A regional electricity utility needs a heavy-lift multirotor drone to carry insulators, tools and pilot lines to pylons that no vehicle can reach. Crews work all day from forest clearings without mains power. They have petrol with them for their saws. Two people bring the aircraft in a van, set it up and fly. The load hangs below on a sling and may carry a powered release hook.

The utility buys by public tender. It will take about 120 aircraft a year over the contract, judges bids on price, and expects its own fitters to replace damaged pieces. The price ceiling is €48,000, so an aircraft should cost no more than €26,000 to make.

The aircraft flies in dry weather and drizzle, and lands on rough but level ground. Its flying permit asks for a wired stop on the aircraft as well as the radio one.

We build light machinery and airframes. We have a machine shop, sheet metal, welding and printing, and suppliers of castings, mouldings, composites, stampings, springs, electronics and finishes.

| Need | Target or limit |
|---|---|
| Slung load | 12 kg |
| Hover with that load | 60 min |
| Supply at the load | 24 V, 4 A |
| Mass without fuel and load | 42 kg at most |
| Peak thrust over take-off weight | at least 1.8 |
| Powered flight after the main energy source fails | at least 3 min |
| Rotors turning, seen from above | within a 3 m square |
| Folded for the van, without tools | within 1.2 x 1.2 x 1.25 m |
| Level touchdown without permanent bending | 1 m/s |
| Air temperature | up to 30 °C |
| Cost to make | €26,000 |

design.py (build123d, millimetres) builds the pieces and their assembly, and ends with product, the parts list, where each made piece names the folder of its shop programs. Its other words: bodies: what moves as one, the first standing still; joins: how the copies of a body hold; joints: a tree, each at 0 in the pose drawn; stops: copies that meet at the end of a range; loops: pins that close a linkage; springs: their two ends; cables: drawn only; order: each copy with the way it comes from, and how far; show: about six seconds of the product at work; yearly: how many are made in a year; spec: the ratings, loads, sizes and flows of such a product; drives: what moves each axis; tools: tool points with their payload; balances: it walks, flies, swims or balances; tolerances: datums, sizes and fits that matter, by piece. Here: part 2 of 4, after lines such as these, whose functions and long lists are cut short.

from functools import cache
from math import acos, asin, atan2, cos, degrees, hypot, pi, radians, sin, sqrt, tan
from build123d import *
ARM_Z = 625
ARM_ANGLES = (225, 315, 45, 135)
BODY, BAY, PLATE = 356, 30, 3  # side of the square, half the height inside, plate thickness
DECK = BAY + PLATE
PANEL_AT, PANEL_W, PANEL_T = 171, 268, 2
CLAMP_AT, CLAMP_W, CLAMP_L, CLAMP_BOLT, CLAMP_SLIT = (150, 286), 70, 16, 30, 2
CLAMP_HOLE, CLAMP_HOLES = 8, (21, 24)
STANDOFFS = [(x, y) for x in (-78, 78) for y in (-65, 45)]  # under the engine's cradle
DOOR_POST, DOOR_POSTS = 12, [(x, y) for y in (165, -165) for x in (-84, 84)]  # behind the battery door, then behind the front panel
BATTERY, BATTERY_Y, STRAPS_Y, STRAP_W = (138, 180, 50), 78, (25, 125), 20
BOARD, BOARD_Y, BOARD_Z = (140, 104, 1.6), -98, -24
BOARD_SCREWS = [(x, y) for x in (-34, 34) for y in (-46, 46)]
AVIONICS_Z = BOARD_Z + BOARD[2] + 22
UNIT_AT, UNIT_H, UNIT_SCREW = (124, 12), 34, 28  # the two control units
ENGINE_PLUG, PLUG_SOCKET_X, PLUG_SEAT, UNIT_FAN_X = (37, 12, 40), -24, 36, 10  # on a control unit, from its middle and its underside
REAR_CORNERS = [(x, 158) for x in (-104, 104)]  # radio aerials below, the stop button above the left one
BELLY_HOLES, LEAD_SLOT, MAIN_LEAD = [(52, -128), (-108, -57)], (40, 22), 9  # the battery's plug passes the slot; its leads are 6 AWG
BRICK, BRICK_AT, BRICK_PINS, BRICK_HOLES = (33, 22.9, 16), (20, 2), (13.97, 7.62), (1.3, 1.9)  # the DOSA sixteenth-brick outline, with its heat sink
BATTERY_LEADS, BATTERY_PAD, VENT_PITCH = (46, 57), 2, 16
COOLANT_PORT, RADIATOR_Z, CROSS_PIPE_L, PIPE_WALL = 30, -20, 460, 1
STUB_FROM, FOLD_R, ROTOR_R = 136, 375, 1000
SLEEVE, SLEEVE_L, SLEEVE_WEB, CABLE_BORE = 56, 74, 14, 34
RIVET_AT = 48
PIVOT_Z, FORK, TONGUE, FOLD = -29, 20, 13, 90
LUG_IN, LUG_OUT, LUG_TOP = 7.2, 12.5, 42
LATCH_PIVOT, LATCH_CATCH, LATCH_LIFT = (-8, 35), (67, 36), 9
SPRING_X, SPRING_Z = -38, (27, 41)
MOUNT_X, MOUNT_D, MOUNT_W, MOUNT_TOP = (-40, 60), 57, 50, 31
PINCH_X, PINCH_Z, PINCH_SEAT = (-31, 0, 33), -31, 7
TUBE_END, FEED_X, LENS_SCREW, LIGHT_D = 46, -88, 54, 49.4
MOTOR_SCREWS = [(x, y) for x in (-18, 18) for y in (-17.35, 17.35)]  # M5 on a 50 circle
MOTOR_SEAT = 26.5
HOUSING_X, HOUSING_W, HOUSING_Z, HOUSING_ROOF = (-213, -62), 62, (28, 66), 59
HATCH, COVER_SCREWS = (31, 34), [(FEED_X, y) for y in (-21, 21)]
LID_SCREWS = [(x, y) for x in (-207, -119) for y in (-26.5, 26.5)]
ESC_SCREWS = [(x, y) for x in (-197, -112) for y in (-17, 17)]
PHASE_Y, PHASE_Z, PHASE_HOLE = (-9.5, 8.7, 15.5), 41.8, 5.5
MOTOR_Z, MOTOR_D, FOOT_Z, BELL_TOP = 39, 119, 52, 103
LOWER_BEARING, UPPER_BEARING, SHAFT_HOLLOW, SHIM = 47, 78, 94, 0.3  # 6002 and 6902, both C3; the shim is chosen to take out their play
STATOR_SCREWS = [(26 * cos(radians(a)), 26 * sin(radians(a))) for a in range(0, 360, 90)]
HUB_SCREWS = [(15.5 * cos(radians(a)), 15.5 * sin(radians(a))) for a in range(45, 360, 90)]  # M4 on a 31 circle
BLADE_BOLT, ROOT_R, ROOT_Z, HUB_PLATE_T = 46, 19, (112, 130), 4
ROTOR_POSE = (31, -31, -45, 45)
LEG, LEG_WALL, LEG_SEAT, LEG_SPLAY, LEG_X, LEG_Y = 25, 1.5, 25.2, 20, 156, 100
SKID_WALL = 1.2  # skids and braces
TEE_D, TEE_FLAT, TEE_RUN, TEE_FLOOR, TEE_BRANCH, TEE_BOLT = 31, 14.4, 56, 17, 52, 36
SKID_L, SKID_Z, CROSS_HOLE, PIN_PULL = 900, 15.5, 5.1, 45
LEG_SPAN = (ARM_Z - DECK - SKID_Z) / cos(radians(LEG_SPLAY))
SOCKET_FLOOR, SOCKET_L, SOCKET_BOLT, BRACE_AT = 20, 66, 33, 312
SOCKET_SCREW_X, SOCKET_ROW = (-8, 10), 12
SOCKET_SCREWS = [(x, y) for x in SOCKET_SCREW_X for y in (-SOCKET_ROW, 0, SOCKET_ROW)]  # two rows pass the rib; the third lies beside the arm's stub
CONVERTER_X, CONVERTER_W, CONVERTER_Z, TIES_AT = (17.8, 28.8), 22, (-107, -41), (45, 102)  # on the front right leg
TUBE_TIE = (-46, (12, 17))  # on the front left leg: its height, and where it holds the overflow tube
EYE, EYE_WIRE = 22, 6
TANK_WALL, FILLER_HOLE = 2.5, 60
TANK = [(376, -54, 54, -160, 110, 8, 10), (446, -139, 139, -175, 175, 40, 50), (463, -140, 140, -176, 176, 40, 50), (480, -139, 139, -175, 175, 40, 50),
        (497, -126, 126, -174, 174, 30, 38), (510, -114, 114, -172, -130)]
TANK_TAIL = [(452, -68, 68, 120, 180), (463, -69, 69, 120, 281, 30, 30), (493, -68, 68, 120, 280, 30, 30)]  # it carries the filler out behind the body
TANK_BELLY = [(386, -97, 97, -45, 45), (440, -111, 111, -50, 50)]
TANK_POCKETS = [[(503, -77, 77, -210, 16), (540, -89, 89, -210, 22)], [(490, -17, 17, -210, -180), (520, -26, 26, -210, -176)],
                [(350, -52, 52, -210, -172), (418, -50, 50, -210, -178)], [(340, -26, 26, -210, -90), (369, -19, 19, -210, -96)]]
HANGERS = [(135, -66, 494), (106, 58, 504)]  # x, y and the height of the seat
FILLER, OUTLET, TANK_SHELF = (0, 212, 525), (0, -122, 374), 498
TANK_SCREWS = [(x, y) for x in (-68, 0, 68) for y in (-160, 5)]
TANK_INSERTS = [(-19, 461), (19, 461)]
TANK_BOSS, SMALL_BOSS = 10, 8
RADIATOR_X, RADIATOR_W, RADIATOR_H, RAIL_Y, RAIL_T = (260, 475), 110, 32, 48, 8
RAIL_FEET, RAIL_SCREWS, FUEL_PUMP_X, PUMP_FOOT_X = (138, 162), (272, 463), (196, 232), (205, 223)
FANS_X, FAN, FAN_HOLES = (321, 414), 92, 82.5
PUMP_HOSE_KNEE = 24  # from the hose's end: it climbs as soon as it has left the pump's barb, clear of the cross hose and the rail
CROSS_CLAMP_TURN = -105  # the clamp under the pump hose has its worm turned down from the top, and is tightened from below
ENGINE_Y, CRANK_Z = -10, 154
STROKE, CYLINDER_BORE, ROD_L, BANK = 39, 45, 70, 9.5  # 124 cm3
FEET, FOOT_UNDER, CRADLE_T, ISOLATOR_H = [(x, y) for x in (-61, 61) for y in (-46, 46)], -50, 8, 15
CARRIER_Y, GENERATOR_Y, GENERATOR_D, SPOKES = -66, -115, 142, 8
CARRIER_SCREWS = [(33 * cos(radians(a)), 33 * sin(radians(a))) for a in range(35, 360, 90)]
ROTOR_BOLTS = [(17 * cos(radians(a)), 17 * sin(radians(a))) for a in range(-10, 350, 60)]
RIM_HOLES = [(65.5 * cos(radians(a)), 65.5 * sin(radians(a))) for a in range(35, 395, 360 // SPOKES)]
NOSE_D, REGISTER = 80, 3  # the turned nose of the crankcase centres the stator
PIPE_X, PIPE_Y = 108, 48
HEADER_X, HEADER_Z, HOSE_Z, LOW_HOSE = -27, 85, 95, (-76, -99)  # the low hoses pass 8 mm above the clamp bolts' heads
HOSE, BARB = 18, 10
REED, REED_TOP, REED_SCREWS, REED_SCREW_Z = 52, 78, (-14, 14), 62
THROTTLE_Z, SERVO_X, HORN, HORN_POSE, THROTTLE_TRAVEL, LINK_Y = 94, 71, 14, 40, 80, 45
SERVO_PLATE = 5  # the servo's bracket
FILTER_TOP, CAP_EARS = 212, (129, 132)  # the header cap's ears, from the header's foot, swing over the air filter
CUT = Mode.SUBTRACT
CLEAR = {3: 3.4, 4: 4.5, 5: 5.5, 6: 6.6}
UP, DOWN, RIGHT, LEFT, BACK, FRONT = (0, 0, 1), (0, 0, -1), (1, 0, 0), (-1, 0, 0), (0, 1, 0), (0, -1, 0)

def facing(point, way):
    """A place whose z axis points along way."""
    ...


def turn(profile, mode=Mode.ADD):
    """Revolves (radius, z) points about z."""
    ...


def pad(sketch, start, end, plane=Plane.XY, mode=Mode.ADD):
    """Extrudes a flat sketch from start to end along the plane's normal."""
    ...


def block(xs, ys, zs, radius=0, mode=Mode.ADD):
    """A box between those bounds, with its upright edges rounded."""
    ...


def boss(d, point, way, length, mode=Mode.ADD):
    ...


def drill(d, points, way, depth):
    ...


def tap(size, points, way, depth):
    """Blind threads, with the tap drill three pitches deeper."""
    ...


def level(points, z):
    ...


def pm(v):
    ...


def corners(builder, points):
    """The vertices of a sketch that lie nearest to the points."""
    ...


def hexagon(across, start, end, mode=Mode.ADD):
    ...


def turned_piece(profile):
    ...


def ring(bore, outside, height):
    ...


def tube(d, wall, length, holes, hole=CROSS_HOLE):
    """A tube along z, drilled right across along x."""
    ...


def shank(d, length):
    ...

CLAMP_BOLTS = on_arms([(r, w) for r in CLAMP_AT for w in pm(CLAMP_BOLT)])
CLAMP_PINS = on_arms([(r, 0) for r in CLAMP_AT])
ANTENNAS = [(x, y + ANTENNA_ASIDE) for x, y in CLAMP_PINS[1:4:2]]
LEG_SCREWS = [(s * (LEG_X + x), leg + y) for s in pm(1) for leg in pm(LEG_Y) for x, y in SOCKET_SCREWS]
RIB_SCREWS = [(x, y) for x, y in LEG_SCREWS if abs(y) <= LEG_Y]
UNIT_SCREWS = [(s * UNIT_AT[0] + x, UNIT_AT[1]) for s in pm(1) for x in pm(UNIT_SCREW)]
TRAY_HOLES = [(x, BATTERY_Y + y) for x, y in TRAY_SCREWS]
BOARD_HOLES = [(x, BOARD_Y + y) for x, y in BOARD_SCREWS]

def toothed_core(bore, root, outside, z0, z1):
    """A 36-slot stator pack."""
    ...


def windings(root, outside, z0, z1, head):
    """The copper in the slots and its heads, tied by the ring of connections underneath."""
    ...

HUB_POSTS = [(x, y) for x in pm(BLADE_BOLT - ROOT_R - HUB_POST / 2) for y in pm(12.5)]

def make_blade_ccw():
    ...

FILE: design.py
def make_blade_cw():
    with BuildPart() as blade:
        add(mirror(make_blade_ccw(), Plane.XZ, mode=Mode.PRIVATE))
    return blade.part


LENS = [(18, 0), (24.4, 0), (24.9, 0.5), (24.9, 12.4), (25.5, 12.4), (25.5, 15), (21, 16.5), (19, 20), (10, 25), (0, 25), (0, 13), (18, 13)]


def make_lens():
    """Its plug traps the light board against the end of the tube."""
    with BuildPart() as lens:
        turn(LENS)
        drill(3, [(25, 0, LENS_SCREW - TUBE_END - BOARD[2])], LEFT, 50)
    return lens.part


def make_light_board():
    with BuildPart() as board:
        Cylinder(LIGHT_D / 2, BOARD[2], align=(Align.CENTER, Align.CENTER, Align.MIN))
    return board.part


# ======== Landing gear
def tee_section():
    """A sleeve with two flats for its cross bolt."""
    with BuildSketch() as section:
        Circle(TEE_D / 2)
        Rectangle(2 * TEE_FLAT, TEE_D, mode=Mode.INTERSECT)
    return section.sketch


def leg_bore(point, way, depth):
    """A seat for 25 mm tube, with a lead-in at its mouth."""
    r = LEG_SEAT / 2
    with Locations(facing(point, way)):
        add(turned_piece([(0, 0), (r + 0.5, 0), (r, 0.5), (r, depth), (0, depth)]), mode=CUT)


def make_tee():
    """The run lies along y, the branch along z."""
    with BuildPart() as tee:
        pad(tee_section(), -TEE_RUN / 2, TEE_RUN / 2, Plane.XZ)
        block(pm(TEE_FLAT), pm(TEE_D / 2 + 0.5), (0, TEE_FLOOR))
        pad(tee_section(), TEE_FLOOR, TEE_BRANCH)
        for s in pm(1):
            leg_bore((0, s * TEE_RUN / 2, 0), (0, -s, 0), TEE_RUN / 2)
        leg_bore((0, 0, TEE_BRANCH), DOWN, TEE_BRANCH - TEE_FLOOR)
        drill(CROSS_HOLE, [(TEE_D, 0, z) for z in (0, TEE_BOLT)], LEFT, 2 * TEE_D)
    return tee.part


def make_leg_socket():
    """Along its leg; the top face slants by the splay."""
    top = Plane.XY.rotated((0, LEG_SPLAY, 0))
    with BuildPart() as socket:
        block(pm(17), pm(18), (-SOCKET_FLOOR - 2, 8), 4)
        split(bisect_by=top, keep=Keep.BOTTOM)
        pad(tee_section(), -SOCKET_L, -SOCKET_FLOOR - 2)
        leg_bore((0, 0, -SOCKET_L), UP, SOCKET_L - SOCKET_FLOOR)
        drill(CROSS_HOLE, [(TEE_D, 0, -SOCKET_BOLT)], LEFT, 2 * TEE_D)
        tap(4, [top.from_local_coords(p) for p in SOCKET_SCREWS], -top.z_dir, 11)
    return socket.part


def make_leg():
    """A 1 m/s touchdown at 55 kg brings 370 MPa at the socket; the four legs stay elastic to 1.4 m/s."""
    holes = [z - SOCKET_FLOOR for z in (SOCKET_BOLT, BRACE_AT, LEG_SPAN - TEE_BOLT)]
    return tube(LEG, LEG_WALL, LEG_SPAN - SOCKET_FLOOR - TEE_FLOOR, holes)


def make_brace():
    length = 2 * (LEG_Y - TEE_FLOOR)
    with BuildPart() as brace:
        add(tube(LEG, SKID_WALL, length, [TEE_BOLT - TEE_FLOOR, length - TEE_BOLT + TEE_FLOOR]))
        drill(CROSS_HOLE, [(0, LEG, length / 2)], FRONT, 2 * LEG)
    return brace.part


def make_load_eye():  # the load's sling is hooked in here
    with BuildPart() as eye:
        turn([*shank(5, 35), (6, 0), (6, 4), (0, 4)])
        with Locations(facing((0, 0, EYE / 2 + 4), RIGHT)):
            Torus(EYE / 2, EYE_WIRE / 2)
    return eye.part


def make_skid_pin():  # lets the skid be drawn out, so that the arms fold right down for transport
    return turned_piece([(0, -36), (1.9, -36), (2.48, -35), (2.48, 0), (5, 0), (5, 1.5), (3.5, 2.5), (3.5, 4), (5, 5), (5, 6), (1.8, 6), (1.8, 7.5), (0, 7.5)])


def make_skid():
    return tube(LEG, SKID_WALL, SKID_L, [SKID_L / 2 + y for y in pm(LEG_Y)])


def make_converter():
    with BuildPart() as case:
        block(CONVERTER_X, pm(CONVERTER_W / 2), CONVERTER_Z)
        with Locations(*[(CONVERTER_X[1], 0, z) for z in range(4 - TIES_AT[1], -TIES_AT[0] - 3, 5)]):
            Box(4, CONVERTER_W, 2.4, mode=CUT)
    return case.part


def make_converter_pad():
    with BuildPart() as foam:
        block((10, CONVERTER_X[0]), pm(7), (CONVERTER_Z[0], -SOCKET_L - 2))
        drill(LEG, [(0, 0, 0)], DOWN, -CONVERTER_Z[0])
    return foam.part


def cable_tie(d):
    """Drawn tight round a tube of that diameter and the converter."""
    x, w, r = CONVERTER_X[1], CONVERTER_W / 2, d / 2
    touch = atan2(w, x) + acos(r / hypot(x, w))
    with BuildSketch() as held:
        Circle(r)
        Polygon((r * cos(touch), -r * sin(touch)), (x, -w), (x, w), (r * cos(touch), r * sin(touch)), align=None)
    with BuildPart() as tie:
        pad(offset(held.sketch, 1.2, mode=Mode.PRIVATE), -1.8, 1.8)
        block((-r - 5, 0.5 - r), pm(3), pm(2.5))
        pad(held.sketch, -3, 3, mode=CUT)
    return tie.part


def make_tube_tie():
    """Round a leg's socket and the overflow tube."""
    spot, r = Vector(TUBE_TIE[1]), TEE_D / 2
    with BuildSketch() as held:
        Circle(r)
        with Locations(spot):
            Circle(4.2)
        sides = [spot.normalized().rotate(Axis.Z, s * degrees(acos((r - 4.2) / spot.length))) for s in pm(1)]
        Polygon(sides[0] * r, spot + sides[0] * 4.2, spot + sides[1] * 4.2, sides[1] * r, align=None)
    with BuildPart() as tie:
        pad(offset(held.sketch, 1.2, mode=Mode.PRIVATE), -1.8, 1.8)
        block((r - 0.5, r + 5), pm(3), pm(2.5))
        pad(held.sketch, -3, 3, mode=CUT)
    return tie.part


# ======== Tank
def hull(rows, radius):
    """The convex body over the rows, rounded outward by radius."""
    points = []
    for z, x0, x1, y0, y1, *cut in rows:
        a, b = cut or (0, 0)
        points += {(x, y, z) for x, y in [(x0 + a, y0), (x1 - a, y0), (x1, y0 + b), (x1, y1 - b), (x1 - a, y1), (x0 + a, y1), (x0, y1 - b), (x0, y0 + b)]}
    return offset(ConvexPolyhedron(sorted(points), mode=Mode.PRIVATE), radius, kind=Kind.ARC, mode=Mode.PRIVATE)


def blend(body, radius, zone):
    """Rounds the creases that the last feature left in its zone."""
    box, seen = zone.bounding_box(), {}
    for face in body.faces():
        for edge in face.edges():
            seen.setdefault(edge, []).append(face)
    near = [(e, pair) for e, pair in seen.items() if len(pair) == 2 and e.length > 0.01 and all(a - 1 < v < b + 1 for a, v, b in zip(box.min, e @ 0.5, box.max))]
    return body.fillet(radius, [e for e, (f, g) in near if f.normal_at(e @ 0.5).get_angle(g.normal_at(e @ 0.5)) > 2])


@cache
def tank_body(inset=0):
    """The tank's outside, or with its wall as inset the room inside."""
    seats = [[(z + 5, *sorted((s * (x - 8), s * 170)), y - 12, y + 12), (540, *sorted((s * (x - 11), s * 170)), y - 16, y + 16)] for x, y, z in HANGERS for s in pm(1)]
    with BuildPart() as dome:
        with Locations((*FILLER[:2], FILLER[2] - inset)):
            Cone(68 - 1.3 * inset, 45 - 0.4 * inset, 22 - inset, align=(Align.CENTER, Align.CENTER, Align.MAX))
        fillet(dome.edges().filter_by(GeomType.CIRCLE).sort_by(Axis.Z)[-1], 7 - inset)
    belly, tail = hull(TANK_BELLY, 14 - inset), hull(TANK_TAIL, 14 - inset)
    body = blend(hull(TANK, 14 - inset) + belly, 5 + inset, belly).solid()
    for rows in TANK_POCKETS + seats:
        pocket = hull(rows, 5 + inset)
        body = blend(body - pocket, 7 - inset, pocket).solid()
    return blend(body + tail, 5 + inset, tail).solid() + dome.part


TANK_SEATS = [(s * x, y, z) for x, y, z in HANGERS for s in pm(1)]
TANK_FACE = TANK[2][3] - 14


def make_tank():
    with BuildPart() as room:
        add(tank_body(TANK_WALL))
        boss(FILLER_HOLE, (*FILLER[:2], FILLER[2] + 2), DOWN, 8)
    with BuildPart() as tank:
        add(tank_body())
        add(room.part, mode=CUT)
        drill(14, [OUTLET], UP, 6)
        drill(TANK_BOSS, TANK_SEATS + level(TANK_SCREWS, TANK_SHELF), DOWN, 5)
        drill(SMALL_BOSS, [(x, TANK_FACE - 1, z) for x, z in TANK_INSERTS], BACK, 6)
    return tank.part


def make_filler_neck():
    return turned_piece([(27, -3), (29.95, -3), (29.95, 0), (41, 0), (41, 2), (38, 2), (38, 17), (34, 17), (34, 4), (27, 2)])


def make_filler_cap():
    with BuildPart() as cap:
        turn([(38, 3), (46, 3), (46, 19), (44, 21), (10, 21), (9, 23), (0, 23), (0, 17), (38, 17)])
        with BuildSketch() as grips:
            with PolarLocations(54, 12):
                Circle(10)
        pad(grips.sketch, 6, 22, mode=CUT)
    return cap.part


def make_tank_outlet():
    """Hangs along z; the level probe reaches into the tank."""
    with BuildPart() as outlet:
        turn([(0, -95), (4, -95), (4, -4), (6.95, -4), (6.95, 0), (18, 0), (18, 14), (20, 14), (20, 27), (6, 27), (6, 31), (4, 31), (4, 42), (0, 42)])
        with BuildSketch() as grips:
            with PolarLocations(22, 10):
                Circle(3.5)
        pad(grips.sketch, 14, 27, mode=CUT)
        boss(5, (0, 0, 37), LEFT, 14)
        block((16, 26), pm(5), (15, 24), 1)
    return outlet.part


def make_tank_plate():
    ys = [y for _, y in TANK_SCREWS]
    with BuildPart() as plate:
        with BuildSketch():
            with Locations((0, (min(ys) + max(ys)) / 2)):
                RectangleRounded(152, max(ys) - min(ys) + 18, 6)
                with GridLocations(68, 19, 2, 8):
                    SlotOverall(56, 10, mode=CUT)
            with Locations(*TANK_SCREWS):
                Circle(CLEAR[5] / 2, mode=CUT)
        extrude(amount=PANEL_T)
    return plate.part


def hanger_outline(seat):
    """From the boss on that seat up to the bottom plate: an M5 stud below, a tapped hole on top."""
    length = ARM_Z - DECK - seat[2] - 1
    return [(0, -10), (1.9, -10), (2.5, -9.4), (2.5, -2), (1.85, -2), (1.85, 0), (5.6, 0), (6, 0.4), (6, length - 0.4), (5.6, length), (0, length)]


def hanger(seat):
    with BuildPart() as post:
        turn(hanger_outline(seat))
        tap(5, [(0, 0, hanger_outline(seat)[-1][1])], DOWN, 11)
    return post.part


def make_front_hanger():
    return hanger(HANGERS[0])


def make_rear_hanger():
    return hanger(HANGERS[1])


# ======== Radiators
RADIATOR_UNDER, RADIATOR_TOP = RADIATOR_Z - RADIATOR_H / 2, RADIATOR_Z + RADIATOR_H / 2
FAN_SCREWS = [(x + s * FAN_HOLES / 2, s * FAN_HOLES / 2) for x in FANS_X for s in pm(1)]
RAIL_UNDER = (-53, -45)


def make_radiator_rail():
    """Drawn in the front view."""
    (x0, x1), (deep, thin) = RADIATOR_X, RAIL_UNDER
    with BuildPart() as rail:
        with BuildSketch() as side:
            Polygon((131, -BAY), (244, -BAY), (244, deep), (285, deep), (450, thin), (x1 + 3, thin), (x1 + 3, RADIATOR_UNDER), (x0 - 0.5, RADIATOR_UNDER), (x0 - 0.5, -BAY + 18), (131, -BAY + 18), align=None)
            fillet(corners(side, [(244, -BAY), (x0, -BAY + 18)]), 5)
        extrude(amount=RAIL_T / 2, both=True)
        tap(4, [(x, -BAY, 0) for x in RAIL_FEET], BACK, 10)
        drill(CLEAR[3], [(x, RADIATOR_UNDER, 0) for x in RAIL_SCREWS], FRONT, 20)
        drill(3, [(x, -BAY + 9, RAIL_T / 2) for x in FUEL_PUMP_X], DOWN, RAIL_T)
        drill(CLEAR[3], [(x, RADIATOR_Z, RAIL_T / 2) for x in PUMP_FOOT_X], DOWN, RAIL_T)
    return rail.part


def make_radiator():
    (x0, x1), w = RADIATOR_X, RADIATOR_W / 2
    with BuildPart() as core:
        block((x0, x1), pm(w), (RADIATOR_UNDER, RADIATOR_TOP), 3)
        with Locations(((x0 + x1) / 2, 0, RADIATOR_Z)):  # air gaps between the tubes
            with GridLocations(0, 8, 1, 11):
                Box(x1 - x0 - 44, 5.4, RADIATOR_H, mode=CUT)
            with GridLocations(0, 8, 1, 10):  # flat tubes
                Box(x1 - x0 - 40, 1.8, RADIATOR_H - 3, mode=CUT)
        for x, y in FAN_SCREWS:
            block((x - 4, x + 4), (y - 3.9, y + 3.9), (RADIATOR_TOP - 10, RADIATOR_TOP))
        for xs, ys in (((x0 + 8, x0 + 21), (-38, -1)), ((x0 + 8, x0 + 21), (1, 38)), ((x1 - 21, x1 - 2), pm(38))):  # end tanks, the inner one split
            block(xs, ys, (RADIATOR_UNDER + 1.5, RADIATOR_TOP - 1.5), mode=CUT)
        drill(3, [(x, y, RADIATOR_UNDER) for x in RAIL_SCREWS for y in pm(RAIL_Y)], UP, 11)
        drill(4, level(FAN_SCREWS, RADIATOR_TOP), DOWN, 8)
        drill(13.2, [(x0, y, RADIATOR_Z) for y in pm(COOLANT_PORT)], RIGHT, 9)  # G1/4
    return core.part


def make_fan():
    with BuildPart() as fan:
        block(pm(FAN / 2), pm(FAN / 2), (0, 25), 5)
        drill(FAN - 4, [(0, 0, 0)], UP, 25)
        drill(CLEAR[4], level([(x, y) for x in pm(FAN_HOLES / 2) for y in pm(FAN_HOLES / 2)], 0), UP, 25)
        boss(34, (0, 0, 0), UP, 23)
        with Locations((0, 0, 1.5)):
            with PolarLocations(30.5, 4, 45):
                Box(30, 4, 3)
        with Locations((0, 0, 14)):
            with PolarLocations(28, 7):
                Box(26, 22, 1.2, rotation=(40, 0, 0))
    return fan.part


def make_hose_tail():  # G1/4 to 10 mm hose
    with BuildPart() as tail:
        turn([(3.5, -7), (6.6, -7), (6.6, 0), (BARB / 2, 0), (BARB / 2, 21), (4.2, 22), (3.5, 22)])
        hexagon(16, 0, 6)
        drill(7, [(0, 0, 0)], UP, 6)
    return tail.part


PUMP_OUTLET, UNION_L = (-45, -22, 17), 10


def make_pump_union():  # screws into the radiator's port; the pump's spigot turns in its O-ring
    with BuildPart() as union:
        hexagon(17, 0, UNION_L)
        boss(13.2, (0, 0, 0), DOWN, 7)
        drill(BARB, [(0, 0, UNION_L)], DOWN, UNION_L - 1)
        drill(7, [(0, 0, -7)], UP, 9)
    return union.part


PUMP_FOOT_Y = RAIL_Y - RAIL_T / 2 - COOLANT_PORT
PUMP_THREADS = [(x - RADIATOR_X[0], PUMP_FOOT_Y, 0) for x in PUMP_FOOT_X]


def make_coolant_pump():  # its foot is screwed to the rail, which sets the outlet's direction
    with BuildPart() as pump:
        boss(BARB, (-2, 0, 0), LEFT, UNION_L)
        boss(26, (-12, 0, 0), LEFT, 64)
        block((PUMP_THREADS[0][0] - 5, PUMP_THREADS[1][0] + 5), (0, PUMP_FOOT_Y), pm(6))
        boss(16, (PUMP_OUTLET[0], 4, PUMP_OUTLET[2]), FRONT, 4 - PUMP_OUTLET[1] - 4)
        boss(BARB, (PUMP_OUTLET[0], 0, PUMP_OUTLET[2]), FRONT, 34)
        drill(7, [(PUMP_OUTLET[0], -34, PUMP_OUTLET[2])], BACK, 30)
        drill(7, [(0, 0, 0)], LEFT, 43)
        drill(22, [(PUMP_OUTLET[0] + 4, 0, 0)], LEFT, 8)  # impeller's chamber
        drill(7, [(PUMP_OUTLET[0], -3, 0)], UP, PUMP_OUTLET[2] + 3.5)
        drill(3, PUMP_THREADS, FRONT, 7)
    return pump.part


def make_cross_pipe():  # no hose and no joint lies in the bay
    return ring(BARB - 2 * PIPE_WALL, BARB, CROSS_PIPE_L)


def make_fuel_pump():  # with filter and regulator
    x0, x1 = FUEL_PUMP_X
    with BuildPart() as pump:
        block((x0 - 6, x1 + 6), (0, 3), (-7, 14))
        boss(26, (x0 - 8, 14, 19), RIGHT, x1 - x0 + 16)
        block((x0 + 6, x1 - 6), (0, 14), (0, 14))
        boss(5, (x1 - 8, 18, 19), DOWN, 28)
        boss(5, (x0, 14, 19), UP, 22)
        drill(CLEAR[3], [(x, 0, 0) for x in FUEL_PUMP_X], BACK, 3)
    return pump.part


# ======== Engine: the bought unit, with what moves inside it
CRADLE_Z = DECK - CRANK_Z
CRADLE_BOLTS = [(x, y - ENGINE_Y) for x, y in STANDOFFS]
IGNITION_SCREWS = [(0, y) for y in pm(42)]
CASE, HEAD_X = 45, 112
PIN_X = sqrt(ROD_L**2 - (STROKE / 2) ** 2)


def make_cradle():
    with BuildPart() as cradle:
        with BuildSketch():
            RectangleRounded(170, 126, 7)
            with Locations((-28, 0), (28, 0)):
                RectangleRounded(36, 106, 8, mode=CUT)
            with Locations((-65, 0), (65, 0)):
                RectangleRounded(22, 66, 8, mode=CUT)
        extrude(amount=CRADLE_T)
        drill(CLEAR[5], level(CRADLE_BOLTS, 0), UP, CRADLE_T)
        drill(6, level(FEET, 0), UP, CRADLE_T)
        drill(4, level(IGNITION_SCREWS, 0), UP, CRADLE_T)
    return cradle.part


def make_isolator():
    h = ISOLATOR_H
    return turned_piece([(0, -7.5), (3, -7.5), (3, 0), (11, 0), (11, 2), (9.5, h / 2), (11, h - 2), (11, h), (3, h), (3, h + 10), (0, h + 10)])


POST_L = FOOT_UNDER - CRADLE_Z - CRADLE_T - ISOLATOR_H
ENGINE_POST = [(0, 0), (9.5, 0), (10, 0.5), (10, POST_L - 0.5), (9.5, POST_L), (0, POST_L)]


def make_engine_post():
    with BuildPart() as post:
        turn(ENGINE_POST)
        tap(6, [(0, 0, 0)], UP, 13)
        tap(6, [(0, 0, POST_L)], DOWN, 13)
    return post.part


def make_ignition():
    with BuildPart() as module:
        block(pm(29), pm(34), (0, 40))
        fillet(module.edges().filter_by(Axis.Y).group_by(Axis.Z)[-1], 12)
        block(pm(8), pm(48), (0, 3), 4)
        drill(CLEAR[4], level(IGNITION_SCREWS, 0), UP, 3)
    return module.part

def crankcase_half(way):
    """The half on that side of y = 0, with its bearing seat and two feet."""
    with BuildSketch() as square:
        RectangleRounded(2 * CASE, 2 * CASE, 12)
    pad(square.sketch, 0, -44 * way, Plane.XZ)
    boss(52, (0, 0, 0), (0, way, 0), 56)
    block(pm(72), (way * 34, way * 56), (FOOT_UNDER, FOOT_UNDER + 6), 8)
    block(pm(30), (way * 34, way * 50), (FOOT_UNDER, -20))


def crankcase_bores(way):
    for d, depth in ((70, 30), (40, 42), (28, 49), (18, 70)):
        drill(d, [(0, 0, 0)], (0, way, 0), depth)
    for s in pm(1):
        drill(CYLINDER_BORE + 1, [(0, s * BANK, 0)], (s, 0, 0), CASE)
    block(pm(16), pm(18), (20, CASE), mode=CUT)
    drill(CLEAR[6], level(FEET, FOOT_UNDER), UP, 6)


def make_front_crankcase():
    with BuildPart() as case:
        crankcase_half(-1)
        boss(52, (0, -50, 0), FRONT, -CARRIER_Y - 50)
        boss(NOSE_D, (0, CARRIER_Y, 0), BACK, 10)
        with BuildSketch() as lifting_lugs:
            for s in pm(1):
                SlotCenterPoint((s * 44, 50), (s * 57, 66), 24)
                with Locations((s * 57, 66)):
                    Circle(4, mode=CUT)
        pad(lifting_lugs.sketch, 30, 36, Plane.XZ)
        crankcase_bores(-1)
        drill(5, [(x, CARRIER_Y, z) for x, z in CARRIER_SCREWS], BACK, 10)
    return case.part


def make_rear_crankcase():
    with BuildPart() as case:
        crankcase_half(1)
        for x, z in [(x, z) for x in pm(34) for z in pm(34)]:
            boss(8.5, (x, 44, z), BACK, 5)
        crankcase_bores(1)
    return case.part


def make_crankshaft():
    with BuildPart() as crank:
        with Locations(facing((0, 0, 0), FRONT)):
            add(turned_piece([(0, -54), (8.48, -54), (8.48, -30), (11, -30), (11, -29), (33, -29), (33, -16), (0, -16)]))
            add(turned_piece([(0, -3), (33, -3), (33, 3), (0, 3)]))
            add(turned_piece([(0, 16), (33, 16), (33, 29), (11, 29), (11, 30), (8.48, 30), (8.48, 88), (8.5, 88), (7.2, 114), (5, 114), (5, 128), (0, 128)]))
        for s in pm(1):
            boss(16, (0, s * BANK - 7, s * STROKE / 2), BACK, 14)
    return crank.part


def make_crank_seal():  # radial lip seal 17 x 28 x 6
    return turned_piece([(14.15, 1), (14.15, 7), (9.5, 7), (8.2, 3), (9.4, 1.8), (10.6, 5.6), (12.4, 5.6), (12.4, 1)])


def make_connecting_rod():
    with BuildPart() as rod:
        with BuildSketch(Plane.XZ):
            Circle(12.5)
            Polygon((0, -7), (ROD_L, -5), (ROD_L, 5), (0, 7), align=None)
            Circle(8.03, mode=CUT)
            with Locations((ROD_L, 0)):
                Circle(9)
                Circle(6.03, mode=CUT)
        extrude(amount=6.3, both=True)
    return rod.part


def make_piston():  # with its pin and the groove of its ring
    r = CYLINDER_BORE / 2 - 0.04
    with BuildPart() as piston:
        with Locations(facing((0, 0, 0), RIGHT)):
            add(turned_piece([(0, 23), (r, 22), (r, 19), (r - 1.5, 19), (r - 1.5, 18), (r, 18), (r, -16), (r - 2.5, -16), (r - 3.5, 17), (0, 17)]))
        for s in pm(1):
            boss(18, (0, s * 6.6, 0), (0, s, 0), 13.6)
        boss(12, (0, -10, 0), BACK, 20)
    return piston.part


EXHAUST_X, EXHAUST_Y, EXHAUST_SCREW = 76, 32, 34
JACKET_PORT = 24


def make_cylinder():
    """Along x, with the exhaust flange at the rear and the coolant pipe in front."""
    with BuildPart() as barrel:
        for x0, x1, size, radius in ((CASE, 52, 64, 9), (92, HEAD_X, 76, 16)):
            with BuildSketch() as flange:
                RectangleRounded(size, size, radius)
            pad(flange.sketch, x0, x1, Plane.YZ)
        boss(55, (CASE, 0, 0), RIGHT, 50)
        block((52, 88), pm(12), pm(35), 6)  # transfer passages
        block((EXHAUST_X - 13, EXHAUST_X + 13), (0, 22), pm(20), 3)
        block((EXHAUST_X - 9.5, EXHAUST_X + 9.5), (20, EXHAUST_Y), pm(39))
        for y, z in [(y, z) for y in pm(25) for z in pm(25)]:
            boss(8.5, (52, y, z), RIGHT, 5)
        for z in pm(JACKET_PORT):
            boss(12, (PIPE_X - 3, -20, z), FRONT, PIPE_Y - 20)
        boss(17, (PIPE_X, -PIPE_Y, -37), UP, 74)
        boss(BARB, (PIPE_X, -PIPE_Y, -55), UP, 110)
        for s in pm(1):  # the pipe is blind between its branches, so all the coolant passes the jacket
            drill(7, [(PIPE_X, -PIPE_Y, s * (JACKET_PORT - 4))], (0, 0, s), 40)
        drill(CYLINDER_BORE, [(CASE, 0, 0)], RIGHT, HEAD_X)
        with Locations(facing((95, 0, 0), RIGHT)):  # water jacket
            add(ring(54, 68, HEAD_X - 95), mode=CUT)
        drill(7, [(PIPE_X - 3, -20, z) for z in pm(JACKET_PORT)], FRONT, PIPE_Y - 20)
        drill(16, [(EXHAUST_X, 0, 0)], BACK, 40)
        drill(5, [(EXHAUST_X, EXHAUST_Y, z) for z in pm(EXHAUST_SCREW)], FRONT, 12)
    return barrel.part


def make_cylinder_head():
    with BuildPart() as head:
        with BuildSketch() as square:
            RectangleRounded(76, 76, 16)
        pad(square.sketch, HEAD_X, 136, Plane.YZ)
        for k in range(10):
            z = 8.2 * (k - 4.5)
            block((130, 168 - abs(z) ** 2 / 75), pm(34 - abs(z) ** 2 / 140), (z - 1.3, z + 1.3), 5)
        drill(22, [(140, 0, 0)], RIGHT, 40)
        boss(20, (130, 0, 0), RIGHT, 10)
        for s in pm(1):  # core plugs
            boss(25, (125, 0, 0), (0, s, 0), 39.2)
            drill(4, [(125, s * 39.2, 0)], (0, -s, 0), 3)
        with Locations(facing((HEAD_X, 0, 0), RIGHT)):  # combustion chamber
            add(turned_piece([(0, 0), (CYLINDER_BORE / 2, 0), (CYLINDER_BORE / 2, 0.8), (16, 1.5), (13, 8), (5, 12), (5, 30), (0, 30)]), mode=CUT)
    return head.part


def make_spark_plug():  # M10 x 1
    with BuildPart() as plug:
        turn([(0, -16), (5, -16), (5, 0), (7, 0), (7, 9), (5, 10), (5, 44), (0, 44)])
        hexagon(14, 2, 8)
    return plug.part


def make_plug_cap():
    with BuildPart() as cap:
        boss(15, (162, 0, 0), RIGHT, 36)
        with Locations((193, 0, 0)):
            add(turned_piece([(0, 7), (6, 7), (7.5, 5), (7.5, -8), (5, -34), (0, -34)]))
        drill(9.7, [(162, 0, 0)], RIGHT, 22)
    return cap.part


def make_silencer():
    with BuildPart() as can:
        block(pm(9.5), (0, 4), pm(39))
        with Locations(facing((0, 0, 0), BACK)):
            add(turned_piece([(8, 0), (9, 0), (9, 22), (27, 30), (27, 140), (9, 148), (9, 175), (8, 175), (8, 147), (26.2, 139.4), (26.2, 30.6), (8, 22.6)]))
        drill(16, [(0, 0, 0)], BACK, 4)
        drill(CLEAR[5], [(0, 0, z) for z in pm(EXHAUST_SCREW)], BACK, 4)
    return can.part


def make_reed_block():
    with BuildPart() as reed:
        block(pm(REED / 2), pm(REED / 2), (CASE, REED_TOP), 5)
        block(pm(REED / 2 + 3), pm(REED / 2), (CASE, CASE + 5), 5)
        block(pm(14), pm(14), (CASE, REED_TOP), 4, CUT)
        for s in pm(1):
            drill(4, [(x, s * REED / 2, REED_SCREW_Z) for x in REED_SCREWS], (0, -s, 0), 10)
    return reed.part


INJECTOR_WAY = (-0.8, 0, -0.6)


def make_throttle_body():
    with BuildPart() as body:
        block(pm(24), pm(24), (REED_TOP, REED_TOP + 5), 6)
        turn([(0, REED_TOP), (19, REED_TOP), (19, 112), (25, 116), (25, 130), (22, 130), (22, 152), (0, 152)])
        boss(14, (0, -24, THROTTLE_Z), BACK, 24 + LINK_Y - 5)
        boss(13, (-17, 0, 108), INJECTOR_WAY, 22)  # injector
        drill(30, [(0, 0, REED_TOP)], UP, 80)
        drill(6, [(0, -22, THROTTLE_Z)], BACK, 80)
    return body.part


HORN_TIP = (HORN * sin(radians(HORN_POSE)), -HORN * cos(radians(HORN_POSE)))


def lever(hub):
    """A lever in the plane just ahead of the link, tapped M3 at its tip."""
    with BuildSketch() as arm:
        Circle(hub / 2)
        SlotCenterPoint((HORN_TIP[0] / 2, HORN_TIP[1] / 2), HORN_TIP, 8)
    pad(arm.sketch, -LINK_Y, 4.8 - LINK_Y, Plane.XZ)
    drill(3, [(HORN_TIP[0], LINK_Y, HORN_TIP[1])], FRONT, 4.8)


def make_butterfly():
    with BuildPart() as valve:
        boss(5.94, (0, -21.8, 0), BACK, 21.8 + LINK_Y)
        Cylinder(14.7, 1)
        lever(12)
    return valve.part


def make_air_filter():
    lid = FILTER_TOP - 7
    with BuildPart() as cleaner:
        turn([(22, 134), (29, 134), (29, 152), (38, 158), (38, 165), (36, 165), (36, lid), (38, lid), (38, FILTER_TOP - 2), (34, FILTER_TOP), (0, FILTER_TOP), (0, lid), (22, lid)])
        with BuildSketch() as pleats:
            with PolarLocations(35, 30):
                Rectangle(8, 3.4)
        pad(pleats.sketch, 166, lid - 1, mode=CUT)
    return cleaner.part


def hose_clamp(d, width):
    """As tightened, into the rubber."""
    with BuildPart() as clamp:
        Cylinder(d / 2 + 0.8, width)
        with Locations((d / 2 + 2.5, 0, 0)):
            Cylinder(3, 13, rotation=(90, 0, 0))
        Cylinder(d / 2, width, mode=CUT)
    return clamp.part


SERVO_SCREWS = [(SERVO_X + x, THROTTLE_Z - 10 + z) for x in pm(5) for z in pm(24)]  # standard servo case
SERVO_Y, SERVO_SEAT = (LINK_Y - 44, LINK_Y - 7), REED / 2 + SERVO_PLATE


def make_servo():
    with BuildPart() as case:
        block(pm(10), SERVO_Y, (-30, 10))
        block(pm(10), (SERVO_SEAT, SERVO_SEAT + 2.5), (-37.5, 17.5))
        fillet(case.edges().filter_by(Axis.Y), 1.5)
        drill(6, [(0, SERVO_Y[1], 0)], FRONT, 8)
        drill(CLEAR[3], [(x - SERVO_X, 20, z - THROTTLE_Z) for x, z in SERVO_SCREWS], BACK, 20)
    return case.part


def make_servo_horn():
    with BuildPart() as horn:
        boss(5.94, (0, LINK_Y - 15, 0), BACK, 15)
        lever(12)
    return horn.part


def make_servo_bracket():
    """Drawn in the front view. Its gusset keeps the servo from ringing at the engine's speeds."""
    with BuildPart() as bracket:
        with BuildSketch() as outline:
            Polygon((-22, 53), (SERVO_X + 16, 53), (SERVO_X + 16, 114), (SERVO_X - 16, 114), (REED_SCREWS[1], REED_TOP - 1), (-22, REED_TOP - 1), align=None)
            fillet(outline.vertices(), 3)
            with Locations((SERVO_X, THROTTLE_Z - 10)):
                Rectangle(20.6, 40.6, mode=CUT)
            with Locations(*[(x, REED_SCREW_Z - 1) for x in REED_SCREWS]):
                SlotCenterToCenter(2, CLEAR[4], rotation=90, mode=CUT)
        extrude(amount=SERVO_PLATE)
        drill(3, level(SERVO_SCREWS, 0), UP, SERVO_PLATE)
    return bracket.part


def make_throttle_link():
    with BuildPart() as link:
        with BuildSketch() as outline:
            SlotCenterPoint((SERVO_X / 2, 0), (0, 0), 10)
        extrude(amount=PLATE)
        drill(4.05, [(0, 0, 0), (SERVO_X, 0, 0)], UP, PLATE)
    return link.part


# ======== Generator: z runs forward from the crankcase's nose
FACE_Z = CARRIER_Y - GENERATOR_Y
CARRIER = [(10, 0), (NOSE_D / 2 + 0.01, 0), (NOSE_D / 2 + 0.01, 0.4 - REGISTER), (NOSE_D / 2 + 0.4, -REGISTER), (44, -REGISTER), (44, 0), (53, 0), (53, 8),
           (49.98, 8), (49.98, 33.4), (49.4, 34), (47.5, 34), (47.5, 4), (10, 4)]
GENERATOR_ROTOR = [(11, FACE_Z - 6), (66, FACE_Z - 6), (66, 35), (69.02, 35), (69.02, 2.5), (69.5, 2), (GENERATOR_D / 2, 2), (GENERATOR_D / 2, FACE_Z - 2), (GENERATOR_D / 2 - 2, FACE_Z), (11, FACE_Z)]
GENERATOR_HUB = [(8.5, 22), (14, 22), (14, FACE_Z - 14), (22.5, FACE_Z - 14), (23, FACE_Z - 13.5), (23, FACE_Z - 6), (10.98, FACE_Z - 6), (10.98, FACE_Z - 0.5), (10.5, FACE_Z), (7.15, FACE_Z)]  # taper 1:10


def make_stator_carrier():
    with BuildPart() as carrier:
        turn(CARRIER)
        drill(CLEAR[5], level(CARRIER_SCREWS, 0), UP, 4)
    return carrier.part


def make_generator_stator():
    with BuildPart() as stator:
        toothed_core(100, 106, 128, 8, 34)
    return stator.part


def make_generator_winding():
    with BuildPart() as copper:
        windings(106, 128, 8, 34, 5)
    return copper.part


def make_generator_rotor():
    with BuildPart() as rotor:
        turn(GENERATOR_ROTOR)
        with BuildSketch() as window:
            with BuildLine():
                ThreePointArc((-4, 33), (2, 49), (17, 60))
                RadiusArc((17, 60), (49.5, 38), hypot(17, 60))
                ThreePointArc((49.5, 38), (29, 37), (13, 28))
                ThreePointArc((13, 28), (3, 26), (-4, 33))
            make_face()
            fillet(corners(window, [(17, 60), (49.5, 38)]), 2.2)
        with BuildSketch() as windows:
            with PolarLocations(0, SPOKES):
                add(window.sketch)
        pad(windows.sketch, FACE_Z - 6, FACE_Z, mode=CUT)
        drill(CLEAR[5], level(ROTOR_BOLTS, FACE_Z), DOWN, 6)
        drill(2.5, level(RIM_HOLES, FACE_Z), DOWN, 4)  # for balancing
    return rotor.part


def make_generator_hub():
    with BuildPart() as hub:
        turn(GENERATOR_HUB)
        drill(5, level(ROTOR_BOLTS, FACE_Z - 6), DOWN, 8)
    return hub.part


def make_crank_nut():
    with BuildPart() as nut:
        hexagon(15, 2, 10)
        turn([(0, 0), (10.5, 0), (10.5, 1.5), (7.5, 2.5), (0, 2.5)])
        drill(10, [(0, 0, 0)], UP, 10)
    return nut.part


# ======== Coolant header and hoses
HEADER_Y = -BANK - PIPE_Y
VALVE_SEAT, OVERFLOW_Z = 103, 111  # the cap's valve shuts below the overflow
HEADER_SCREWS = [(0, y) for y in pm(14)]
HEADER_BASE = [(0, 0), (23.5, 0), (24, 0.5), (24, 21), (19.9, 21), (19.9, 24), (21, 24), (21, 31), (20, 32), (8, 32), (8, 5), (0, 5)]  # M42 x 1.5
HEADER_BODY = [(22, 21), (23.5, 21), (23.5, 60), (24, 60), (24, 62), (23.5, 62), (23.5, 98), (22.5, 99), (16, 99), (16, 124), (12, 124), (12, 116), (11.25, 116), (11.25, VALVE_SEAT), (7, VALVE_SEAT), (7, 95), (20.19, 95), (20.19, 35), (21, 35), (21, 25), (22, 24)]
BRACKET_X, BRACKET_Y, BRACKET_FOOT = (HEADER_X - 9, HEADER_X + 12, 21), (HEADER_Y - 21, -40), 55


def make_header_base():
    with BuildPart() as base:
        turn(HEADER_BASE)
        for s in pm(1):
            drill(13.2, [(s * 24, 0, HOSE_Z - HEADER_Z + 0.5)], (-s, 0, 0), 11)  # G1/4
            drill(19, [(s * 22, 0, HOSE_Z - HEADER_Z + 0.5)], (s, 0, 0), 3)
        drill(11.8, [(-24, 0, HOSE_Z - HEADER_Z + 0.5)], RIGHT, 48)
        tap(4, level(HEADER_SCREWS, 0), UP, 9)
    return base.part


def make_header_vessel():
    with BuildPart() as vessel:
        turn(HEADER_BODY)
        drill(5, [(-16, 0, OVERFLOW_Z)], RIGHT, 6)
    return vessel.part


def make_header_cap():
    with BuildPart() as cap:
        turn([(0, VALVE_SEAT), (9.5, VALVE_SEAT), (9.5, VALVE_SEAT + 2.5), (4, VALVE_SEAT + 2.5), (4, 118), (12, 118), (12, 124), (20, 124), (20, 130), (17, 132), (0, 132)])
        with BuildSketch() as ears:
            SlotOverall(62, 16)
        pad(ears.sketch, *CAP_EARS)
    return cap.part


def make_overflow_nipple():
    return turned_piece([(1.2, -5), (2.5, -5), (2.5, 0), (4, 0), (4, 12), (2.5, 12), (2.5, 20), (1.2, 20)])


def make_header_bracket():
    """2 mm sheet, bent once; in the engine's coordinates."""
    y, z, (x0, x1, x2), (y0, y1) = -REED / 2, HEADER_Z, BRACKET_X, BRACKET_Y
    with BuildPart() as bracket:
        with BuildSketch() as angle:
            Polygon((y, BRACKET_FOOT), (y, z), (y0, z), (y0, z - 2), (y - 2, z - 2), (y - 2, BRACKET_FOOT), align=None)
            fillet(corners(angle, [(y, z)]), 4)
            fillet(corners(angle, [(y - 2, z - 2)]), 2)
        pad(angle.sketch, x0, x2, Plane.YZ)
        block((x1, x2), (y0, y1), (z - 2, z), mode=CUT)
        drill(CLEAR[4], [(HEADER_X, HEADER_Y + dy, z) for _, dy in HEADER_SCREWS], DOWN, 2)
        drill(CLEAR[4], [(x, y, REED_SCREW_Z) for x in REED_SCREWS], FRONT, 2)
    return bracket.part


def make_hose_tee():
    with BuildPart() as tee:
        boss(BARB, (-24, 0, 0), RIGHT, 48)
        boss(14, (-8, 0, 0), RIGHT, 16)
        boss(BARB, (0, 0, 0), DOWN, 26)
        drill(7, [(-24, 0, 0)], RIGHT, 48)
        drill(7, [(0, 0, 0)], DOWN, 26)
    return tee.part


def hose(points, radius=0):
    """A moulded hose of 10 mm bore."""
    with BuildPart() as piece:
        with BuildLine() as way:
            FilletPolyline(*points, radius=radius) if radius else Line(*points)
        with BuildSketch(Plane(origin=points[0], z_dir=Vector(points[1]) - Vector(points[0]))):
            Circle(HOSE / 2)
            Circle(BARB / 2, mode=CUT)
        sweep(path=way.wire())
    return piece.part


PORT_Y, CROSS_Y, PORT_Z = COOLANT_PORT - ENGINE_Y, -COOLANT_PORT - ENGINE_Y, RADIATOR_Z - CRANK_Z
RIGHT_PIPE_Y, TOP_Z = BANK - PIPE_Y, HOSE_Z + 0.5
LOW_KNEE = Vector(PIPE_X, RIGHT_PIPE_Y, -66)
LOW_TEE = Vector(PIPE_X, *LOW_HOSE)
LOW_BRANCH = (LOW_KNEE - LOW_TEE).normalized()
PUMP_BARB = (RADIATOR_X[0] + PUMP_OUTLET[0], PORT_Y + PUMP_OUTLET[1] + 3, PORT_Z + PUMP_OUTLET[2])
HOSES = {
    "Right top hose": ([(HEADER_X + 28.5, HEADER_Y, TOP_Z), (40, HEADER_Y, TOP_Z), (PIPE_X, RIGHT_PIPE_Y, TOP_Z), (PIPE_X, RIGHT_PIPE_Y, 38)], 32),
    "Left top hose": ([(HEADER_X - 28.5, HEADER_Y, TOP_Z), (-PIPE_X + 10, HEADER_Y, TOP_Z)], 0),
    "Left riser hose": ([(-PIPE_X, HEADER_Y, TOP_Z - 10), (-PIPE_X, HEADER_Y, 38)], 0),
    "Radiator hose": ([(-PIPE_X - 10, HEADER_Y, TOP_Z), (-142, HEADER_Y, TOP_Z), (-177, HEADER_Y, 74), (-177, HEADER_Y, -35), (-194, PORT_Y, -132), (-194, PORT_Y, PORT_Z), (6.5 - RADIATOR_X[0], PORT_Y, PORT_Z)], 24),
    "Left bottom hose": ([(-PIPE_X, HEADER_Y, -38), (-PIPE_X, HEADER_Y, -66), (-PIPE_X, *LOW_HOSE), (PIPE_X - 10, *LOW_HOSE)], 24),
    "Right bottom hose": ([(PIPE_X, RIGHT_PIPE_Y, -38), tuple(LOW_KNEE), tuple(LOW_TEE + LOW_BRANCH * 10)], 24),
    "Left cross hose": ([(22 - CROSS_PIPE_L / 2, CROSS_Y, PORT_Z), (6.5 - RADIATOR_X[0], CROSS_Y, PORT_Z)], 0),
    "Right cross hose": ([(CROSS_PIPE_L / 2 - 22, CROSS_Y, PORT_Z), (RADIATOR_X[0] - 6.5, CROSS_Y, PORT_Z)], 0),
    "Pump hose": ([(PIPE_X + 10, *LOW_HOSE), (192, *LOW_HOSE), (PUMP_BARB[0], PUMP_BARB[1] - PUMP_HOSE_KNEE, PUMP_BARB[2]), PUMP_BARB], 24),
}


# ======== Where the copies go
HERE = Location()
CENTRE = Pos(0, 0, ARM_Z)
SIDES = [CENTRE, CENTRE * Rot(0, 0, 180)]
ARMS = [CENTRE * Rot(0, 0, a) for a in ARM_ANGLES]
FOLDS = [arm * Pos(FOLD_R, 0, 0) for arm in ARMS]
MOTORS = [arm * Pos(ROTOR_R, 0, 0) for arm in ARMS]
ROTORS = [motor * Rot(0, 0, a) for motor, a in zip(MOTORS, ROTOR_POSE)]
BLADES = [rotor * Rot(0, 0, a) * Pos(BLADE_BOLT, 0, 0) for rotor in ROTORS for a in (0, 180)]
LEGS = [side * Pos(LEG_X, y, -DECK) * Rot(0, -LEG_SPLAY, 0) for side in SIDES for y in pm(LEG_Y)]
GEARS = [side * Pos(LEG_X, 0, -DECK) * Rot(0, -LEG_SPLAY, 0) for side in SIDES]
ENGINE = CENTRE * Pos(0, ENGINE_Y, CRANK_Z)
BANKS = [ENGINE * Pos(0, BANK, 0), ENGINE * Pos(0, -BANK, 0) * Rot(0, 180, 0)]
GENERATOR = ENGINE * Pos(0, CARRIER_Y, 0) * Rot(90, 0, 0)
HEADER = ENGINE * Pos(HEADER_X, HEADER_Y, HEADER_Z)
AVIONICS = CENTRE * Pos(0, BOARD_Y, AVIONICS_Z + PANEL_T)
FUEL_PUMP = SIDES[1] * Pos(0, RAIL_Y + RAIL_T / 2, -BAY + 9)
UPRIGHT, FLIPPED, OUTWARD = Rot(90, 0, 0), Rot(180, 0, 0), Plane.YZ.location
LEG_BOLTS = [(0, -z) for z in (SOCKET_BOLT, BRACE_AT, LEG_SPAN - TEE_BOLT)]
CROSS_BOLTS = [leg * Pos(0, y, z) for leg, inward in zip(LEGS, (1, -1, 1, -1)) for y, z in [*LEG_BOLTS, (inward * TEE_BOLT, -BRACE_AT)]]
LATCH_PINS = (LATCH_PIVOT, LATCH_CATCH)
PLUG, PAYLOAD_PLUG = (172, -48, 350), (47, 0, -39)
BUSH_AT = [s * CLAMP_HOLES[0] for s in (-1, 1, 1, -1)]
UNITS = [CENTRE * Pos(*UNIT_AT, -BAY), CENTRE * Pos(-UNIT_AT[0], UNIT_AT[1], -BAY) * Rot(0, 0, 180)]
PLUG_TOP = PLUG_SEAT + ENGINE_PLUG[2]


def each(frames, *places):
    return [frame * place for frame in frames for place in places or [HERE]]


def row(points, way=UP):
    return [facing(p, way) for p in points]


def clamp_on(hose_name, end):
    """A hose clamp 8 mm from that end of the hose."""
    points = [Vector(p) for p in HOSES[hose_name][0]]
    tip, way = points[end], (points[1 if end == 0 else -2] - points[end]).normalized()
    worm = Rot(0, 0, CROSS_CLAMP_TURN if (hose_name, end) == ("Right cross hose", 0) else 0)
    return ENGINE * Plane(origin=tip + way * 8, x_dir=UP if abs(way.Z) < 0.1 and tip.Z < -130 else Vector(BACK) - way * way.Y, z_dir=way).location * worm


PLACES = {
    "Bottom plate": [CENTRE * Pos(0, 0, -DECK)],
    "Top plate": [CENTRE * Pos(0, 0, BAY)],
    "Front panel": [CENTRE * Pos(0, -PANEL_AT, 0) * UPRIGHT],
    "Side panel": each(SIDES, Pos(PANEL_AT, 0, 0) * OUTWARD),
    "Battery door": [SIDES[1] * Pos(0, -PANEL_AT, 0) * UPRIGHT],
    "Door post": each([CENTRE], *row(level(DOOR_POSTS, 0))),
    "Door screw": each([CENTRE], *row([(x, PANEL_AT + PANEL_T, 0) for x, _ in DOOR_POSTS[:2]], BACK)),
    "Standoff": each([CENTRE], *row(level(STANDOFFS, 0))),
    "Belly screw": each([CENTRE], *row(level(STANDOFFS + DOOR_POSTS, -DECK), DOWN)),
    "Deck screw": each([CENTRE], *row(level(DOOR_POSTS, DECK))),
    "Tube clamp": each(ARMS, *[Pos(r, 0, 0) * OUTWARD for r in CLAMP_AT]),
    "Clamp bolt": each([CENTRE], *row(level(CLAMP_BOLTS[1::2], DECK))),
    "Upper clamp screw": each([CENTRE], *row(level(CLAMP_BOLTS[::2], DECK))),
    "Lower clamp screw": each([CENTRE], *row(level(CLAMP_BOLTS, -DECK), DOWN)),
    "Clamp pin": each([CENTRE], *row(level(CLAMP_PINS, -DECK), DOWN), *row(level(CLAMP_PINS, DECK))),
    "Grommet": [CENTRE * Pos(*BELLY_HOLES[1], -DECK)],
    "Lead grommet": [CENTRE * Pos(*BELLY_HOLES[0], -DECK)],
    "Cable bush": [arm * Pos(CLAMP_AT[0], w, CLAMP_HOLES[1]) * OUTWARD for arm, w in zip(ARMS, BUSH_AT)],
    "Battery tray": [CENTRE * Pos(0, BATTERY_Y, -BAY)],
    "Tray screw": each([CENTRE], *row(level(TRAY_HOLES, -DECK), DOWN)),
    "Battery pad": [CENTRE * Pos(0, BATTERY_Y, PLATE - BAY)],
    "Stop pad": [CENTRE * Pos(0, BATTERY_Y, -BAY)],
    "Battery": [CENTRE * Pos(0, BATTERY_Y, PLATE + BATTERY_PAD - BAY)],
    "Battery strap": [CENTRE * Pos(0, y, PLATE - BAY) for y in STRAPS_Y],
    "Pull loop": [CENTRE * Pos(0, BATTERY_Y + BATTERY[1] / 2, 0)],
    "Board spacer": each([CENTRE], *row(level(BOARD_HOLES, -BAY))),
    "Board screw": each([CENTRE], *row(level(BOARD_HOLES, -DECK), DOWN)),
    "Power board": [CENTRE * Pos(0, BOARD_Y, BOARD_Z)],
    "Rail converter": [CENTRE * Pos(s * BRICK_AT[0], BOARD_Y + BRICK_AT[1], BOARD_Z + BOARD[2]) * Rot(0, 0, 90 - 90 * s) for s in pm(1)],
    "Tray spacer": each([CENTRE], *row(level(BOARD_HOLES, BOARD_Z + BOARD[2]))),
    "Avionics tray": [AVIONICS * Pos(0, 0, -PANEL_T)],
    "Avionics screw": each([AVIONICS], *row(level(BOARD_SCREWS, 0))),
    "Damping pad": [AVIONICS * Pos(0, 6, 0)],
    "Flight controller": [AVIONICS * Pos(0, 6, 3)],
    "Receiver": [AVIONICS * Pos(-15, -34, 0) * Rot(0, 0, 90)],
    "Telemetry radio": [AVIONICS * Pos(15, -34, 0) * Rot(0, 0, -90)],
    "Generator controller": UNITS[:1],
    "Engine controller": UNITS[1:],
    "Unit screw": each([CENTRE], *row(level(UNIT_SCREWS, -DECK), DOWN)),
    "Phase plug": each(UNITS[:1], Pos(PLUG_SOCKET_X, 0, PLUG_TOP) * Rot(0, 0, 90)),
    "Loom plug": each(UNITS[1:], Pos(PLUG_SOCKET_X, 0, PLUG_TOP) * Rot(0, 0, 90)),
    "Plug seal": each(UNITS, Pos(PLUG_SOCKET_X, 0, BAY + DECK) * Rot(0, 0, 90)),
    "Antenna": each([CENTRE], *row(level(ANTENNAS, DECK))),
    "Aerial": each([CENTRE], *row(level(REAR_CORNERS, -DECK), DOWN)),
    "Aerial nut": each([CENTRE], *row(level(REAR_CORNERS, -BAY))),
    "Stop button": [CENTRE * Pos(*REAR_CORNERS[0], DECK)],
    "Stop nut": [CENTRE * facing((*REAR_CORNERS[0], BAY), DOWN)],
    "Battery plug": [Pos(*PLUG) * Rot(0, -12, 0)],
    "Stub tube": each(ARMS, Pos(STUB_FROM, 0, 0) * OUTWARD),
    "Fixed socket": FOLDS,
    "Stub rivet": each(FOLDS, *[facing((-RIVET_AT, s * SLEEVE / 2, 0), (0, s, 0)) for s in pm(1)]),
    "Arm socket": FOLDS,
    "Arm tube": each(FOLDS, Pos(SLEEVE_WEB, 0, 0) * OUTWARD),
    "Arm rivet": each(FOLDS, *[facing((RIVET_AT, s * SLEEVE / 2, 0), (0, s, 0)) for s in pm(1)]),
    "Fold bush": each(FOLDS, *[facing((0, s * TONGUE, PIVOT_Z), (0, s, 0)) for s in pm(1)]),
    "Fold bolt": each(FOLDS, facing((0, FORK, PIVOT_Z), BACK)),
    "Fold nut": each(FOLDS, facing((0, -FORK, PIVOT_Z), FRONT)),
    "Latch": each(FOLDS, UPRIGHT),
    "Latch spring": each(FOLDS, Pos(SPRING_X, 0, SPRING_Z[0])),
    "Latch bolt": each(FOLDS, *row([(x, LUG_OUT, z) for x, z in LATCH_PINS], BACK)),
    "Latch nut": each(FOLDS, *row([(x, -LUG_OUT, z) for x, z in LATCH_PINS], FRONT)),
    "Motor clamp": MOTORS,
    "Pinch screw": each(MOTORS, *row([(x, -PINCH_SEAT, PINCH_Z) for x in PINCH_X], FRONT)),
    "Locating screw": each(MOTORS, *[facing((0, s * MOUNT_D / 2, 0), (0, s, 0)) for s in pm(1)]),
    "Arm bumper": MOTORS,
    "Controller housing": MOTORS,
    "Motor controller": MOTORS,
    "Controller screw": each(MOTORS, *row(level(ESC_SCREWS, HOUSING_ROOF - 6), DOWN)),
    "Phase bush": each(MOTORS, *row([(HOUSING_X[1], y, PHASE_Z) for y in PHASE_Y], RIGHT)),
    "Controller lid": MOTORS,
    "Lid screw": each(MOTORS, *row(level(LID_SCREWS, HOUSING_Z[0] - 2), DOWN)),
    "Feed bush": each(MOTORS, Pos(FEED_X, 0, HOUSING_Z[0])),
    "Hatch cover": each(MOTORS, Pos(0, 0, HOUSING_Z[1] - PANEL_T)),
    "Cover screw": each(MOTORS, *row(level(COVER_SCREWS, HOUSING_Z[1]))),
    "Motor screw": each(MOTORS, *row(level(MOTOR_SCREWS, MOTOR_SEAT), DOWN)),
    "Motor base": MOTORS,
    "Motor stator": MOTORS,
    "Motor winding": MOTORS,
    "Stator screw": each(MOTORS, *row(level(STATOR_SCREWS, FOOT_Z + 4))),
    "Lower bearing outer": each(MOTORS, Pos(0, 0, LOWER_BEARING)),
    "Upper bearing outer": each(MOTORS, Pos(0, 0, UPPER_BEARING)),
    "Light board": each(MOTORS, Pos(TUBE_END, 0, 0) * OUTWARD),
    "Lens": each(MOTORS, Pos(TUBE_END + BOARD[2], 0, 0) * OUTWARD),
    "Lens screw": each(MOTORS, *[facing((LENS_SCREW, s * (MOUNT_D / 2 - 0.5), 0), (0, s, 0)) for s in pm(1)]),
    "Lower bearing inner": each(ROTORS, Pos(0, 0, LOWER_BEARING)),
    "Upper bearing inner": each(ROTORS, Pos(0, 0, UPPER_BEARING)),
    "Bearing spacer": each(ROTORS, Pos(0, 0, LOWER_BEARING + 9)),
    "Preload shim": each(ROTORS, Pos(0, 0, UPPER_BEARING - SHIM)),
    "Motor shaft": ROTORS,
    "Shaft retainer": each(ROTORS, Pos(0, 0, LOWER_BEARING)),
    "Retainer screw": each(ROTORS, facing((0, 0, LOWER_BEARING - 3), DOWN)),
    "Motor bell": ROTORS,
    "Motor magnet ring": each(ROTORS, Pos(0, 0, 57)),
    "Hub": ROTORS,
    "Hub screw": each(ROTORS, *row(level(HUB_SCREWS, ROOT_Z[0] - 1))),
    "Blade washer": each(BLADES, Pos(0, 0, ROOT_Z[0] - 1)),
    "Upper washer": each(BLADES, Pos(0, 0, ROOT_Z[1])),
    "Blade spring": each(BLADES, Pos(0, 0, ROOT_Z[1] + 1)),
    "Hub plate": each(ROTORS, Pos(0, 0, ROOT_Z[1] + 1)),
    "Post screw": each(ROTORS, *row(level(HUB_POSTS, ROOT_Z[1] + 1 + HUB_PLATE_T))),
    "Blade bolt": each(BLADES, Pos(0, 0, ROOT_Z[1] + 1 + HUB_PLATE_T)),
    "Blade CCW": BLADES[0:2] + BLADES[4:6],
    "Blade CW": BLADES[2:4] + BLADES[6:8],
    "Leg socket": LEGS,
    "Socket screw": each([CENTRE], *row(level([p for p in LEG_SCREWS if p not in RIB_SCREWS], -BAY))),
    "Leg rib": [CENTRE * Pos(x, y, 0) for x in pm(LEG_X + sum(SOCKET_SCREW_X) / 2) for y in pm(LEG_Y - SOCKET_ROW / 2)],
    "Rib screw": each([CENTRE], *row(level(RIB_SCREWS, DECK))),
    "Leg": each(LEGS, Pos(0, 0, -SOCKET_FLOOR) * FLIPPED),
    "Tee": [leg * place for leg, a in zip(LEGS, (-90, 90, -90, 90)) for place in (Pos(0, 0, -BRACE_AT) * Rot(a, 0, 0), Pos(0, 0, -LEG_SPAN))],
    "Brace": each(GEARS, Pos(0, LEG_Y - TEE_FLOOR, -BRACE_AT) * UPRIGHT),
    "Load eye": each(GEARS, Pos(0, 0, -BRACE_AT - LEG / 2) * FLIPPED),
    "Eye nut": each(GEARS, Pos(0, 0, LEG / 2 - BRACE_AT)),
    "Skid": each(GEARS, Pos(0, SKID_L / 2, -LEG_SPAN) * UPRIGHT),
    "Skid pin": each(LEGS, facing((TEE_FLAT, 0, -LEG_SPAN), RIGHT)),
    "Cross bolt": each(CROSS_BOLTS, facing((TEE_FLAT, 0, 0), RIGHT)),
    "Cross nut": each(CROSS_BOLTS, facing((-TEE_FLAT, 0, 0), LEFT)),
    "Converter pad": LEGS[:1],
    "Payload converter": LEGS[:1],

    "Upper cable tie": [LEGS[0] * Pos(0, 0, -TIES_AT[0])],
    "Lower cable tie": [LEGS[0] * Pos(0, 0, -TIES_AT[1])],
    "Tube tie": [LEGS[3] * Pos(0, 0, TUBE_TIE[0])],
    "Payload plug": [LEGS[0] * Pos(*PAYLOAD_PLUG)],
    "Tank": [HERE],
    "Tank boss": row(TANK_SEATS + level(TANK_SCREWS, TANK_SHELF)),
    "Tank insert": row([(x, TANK_FACE, z) for x, z in TANK_INSERTS], FRONT),
    "Filler neck": [Pos(*FILLER)],
    "Filler cap": [Pos(*FILLER)],
    "Tank outlet": [Pos(*OUTLET) * FLIPPED],
    "Tank plate": [Pos(0, 0, TANK_SHELF + 1)],
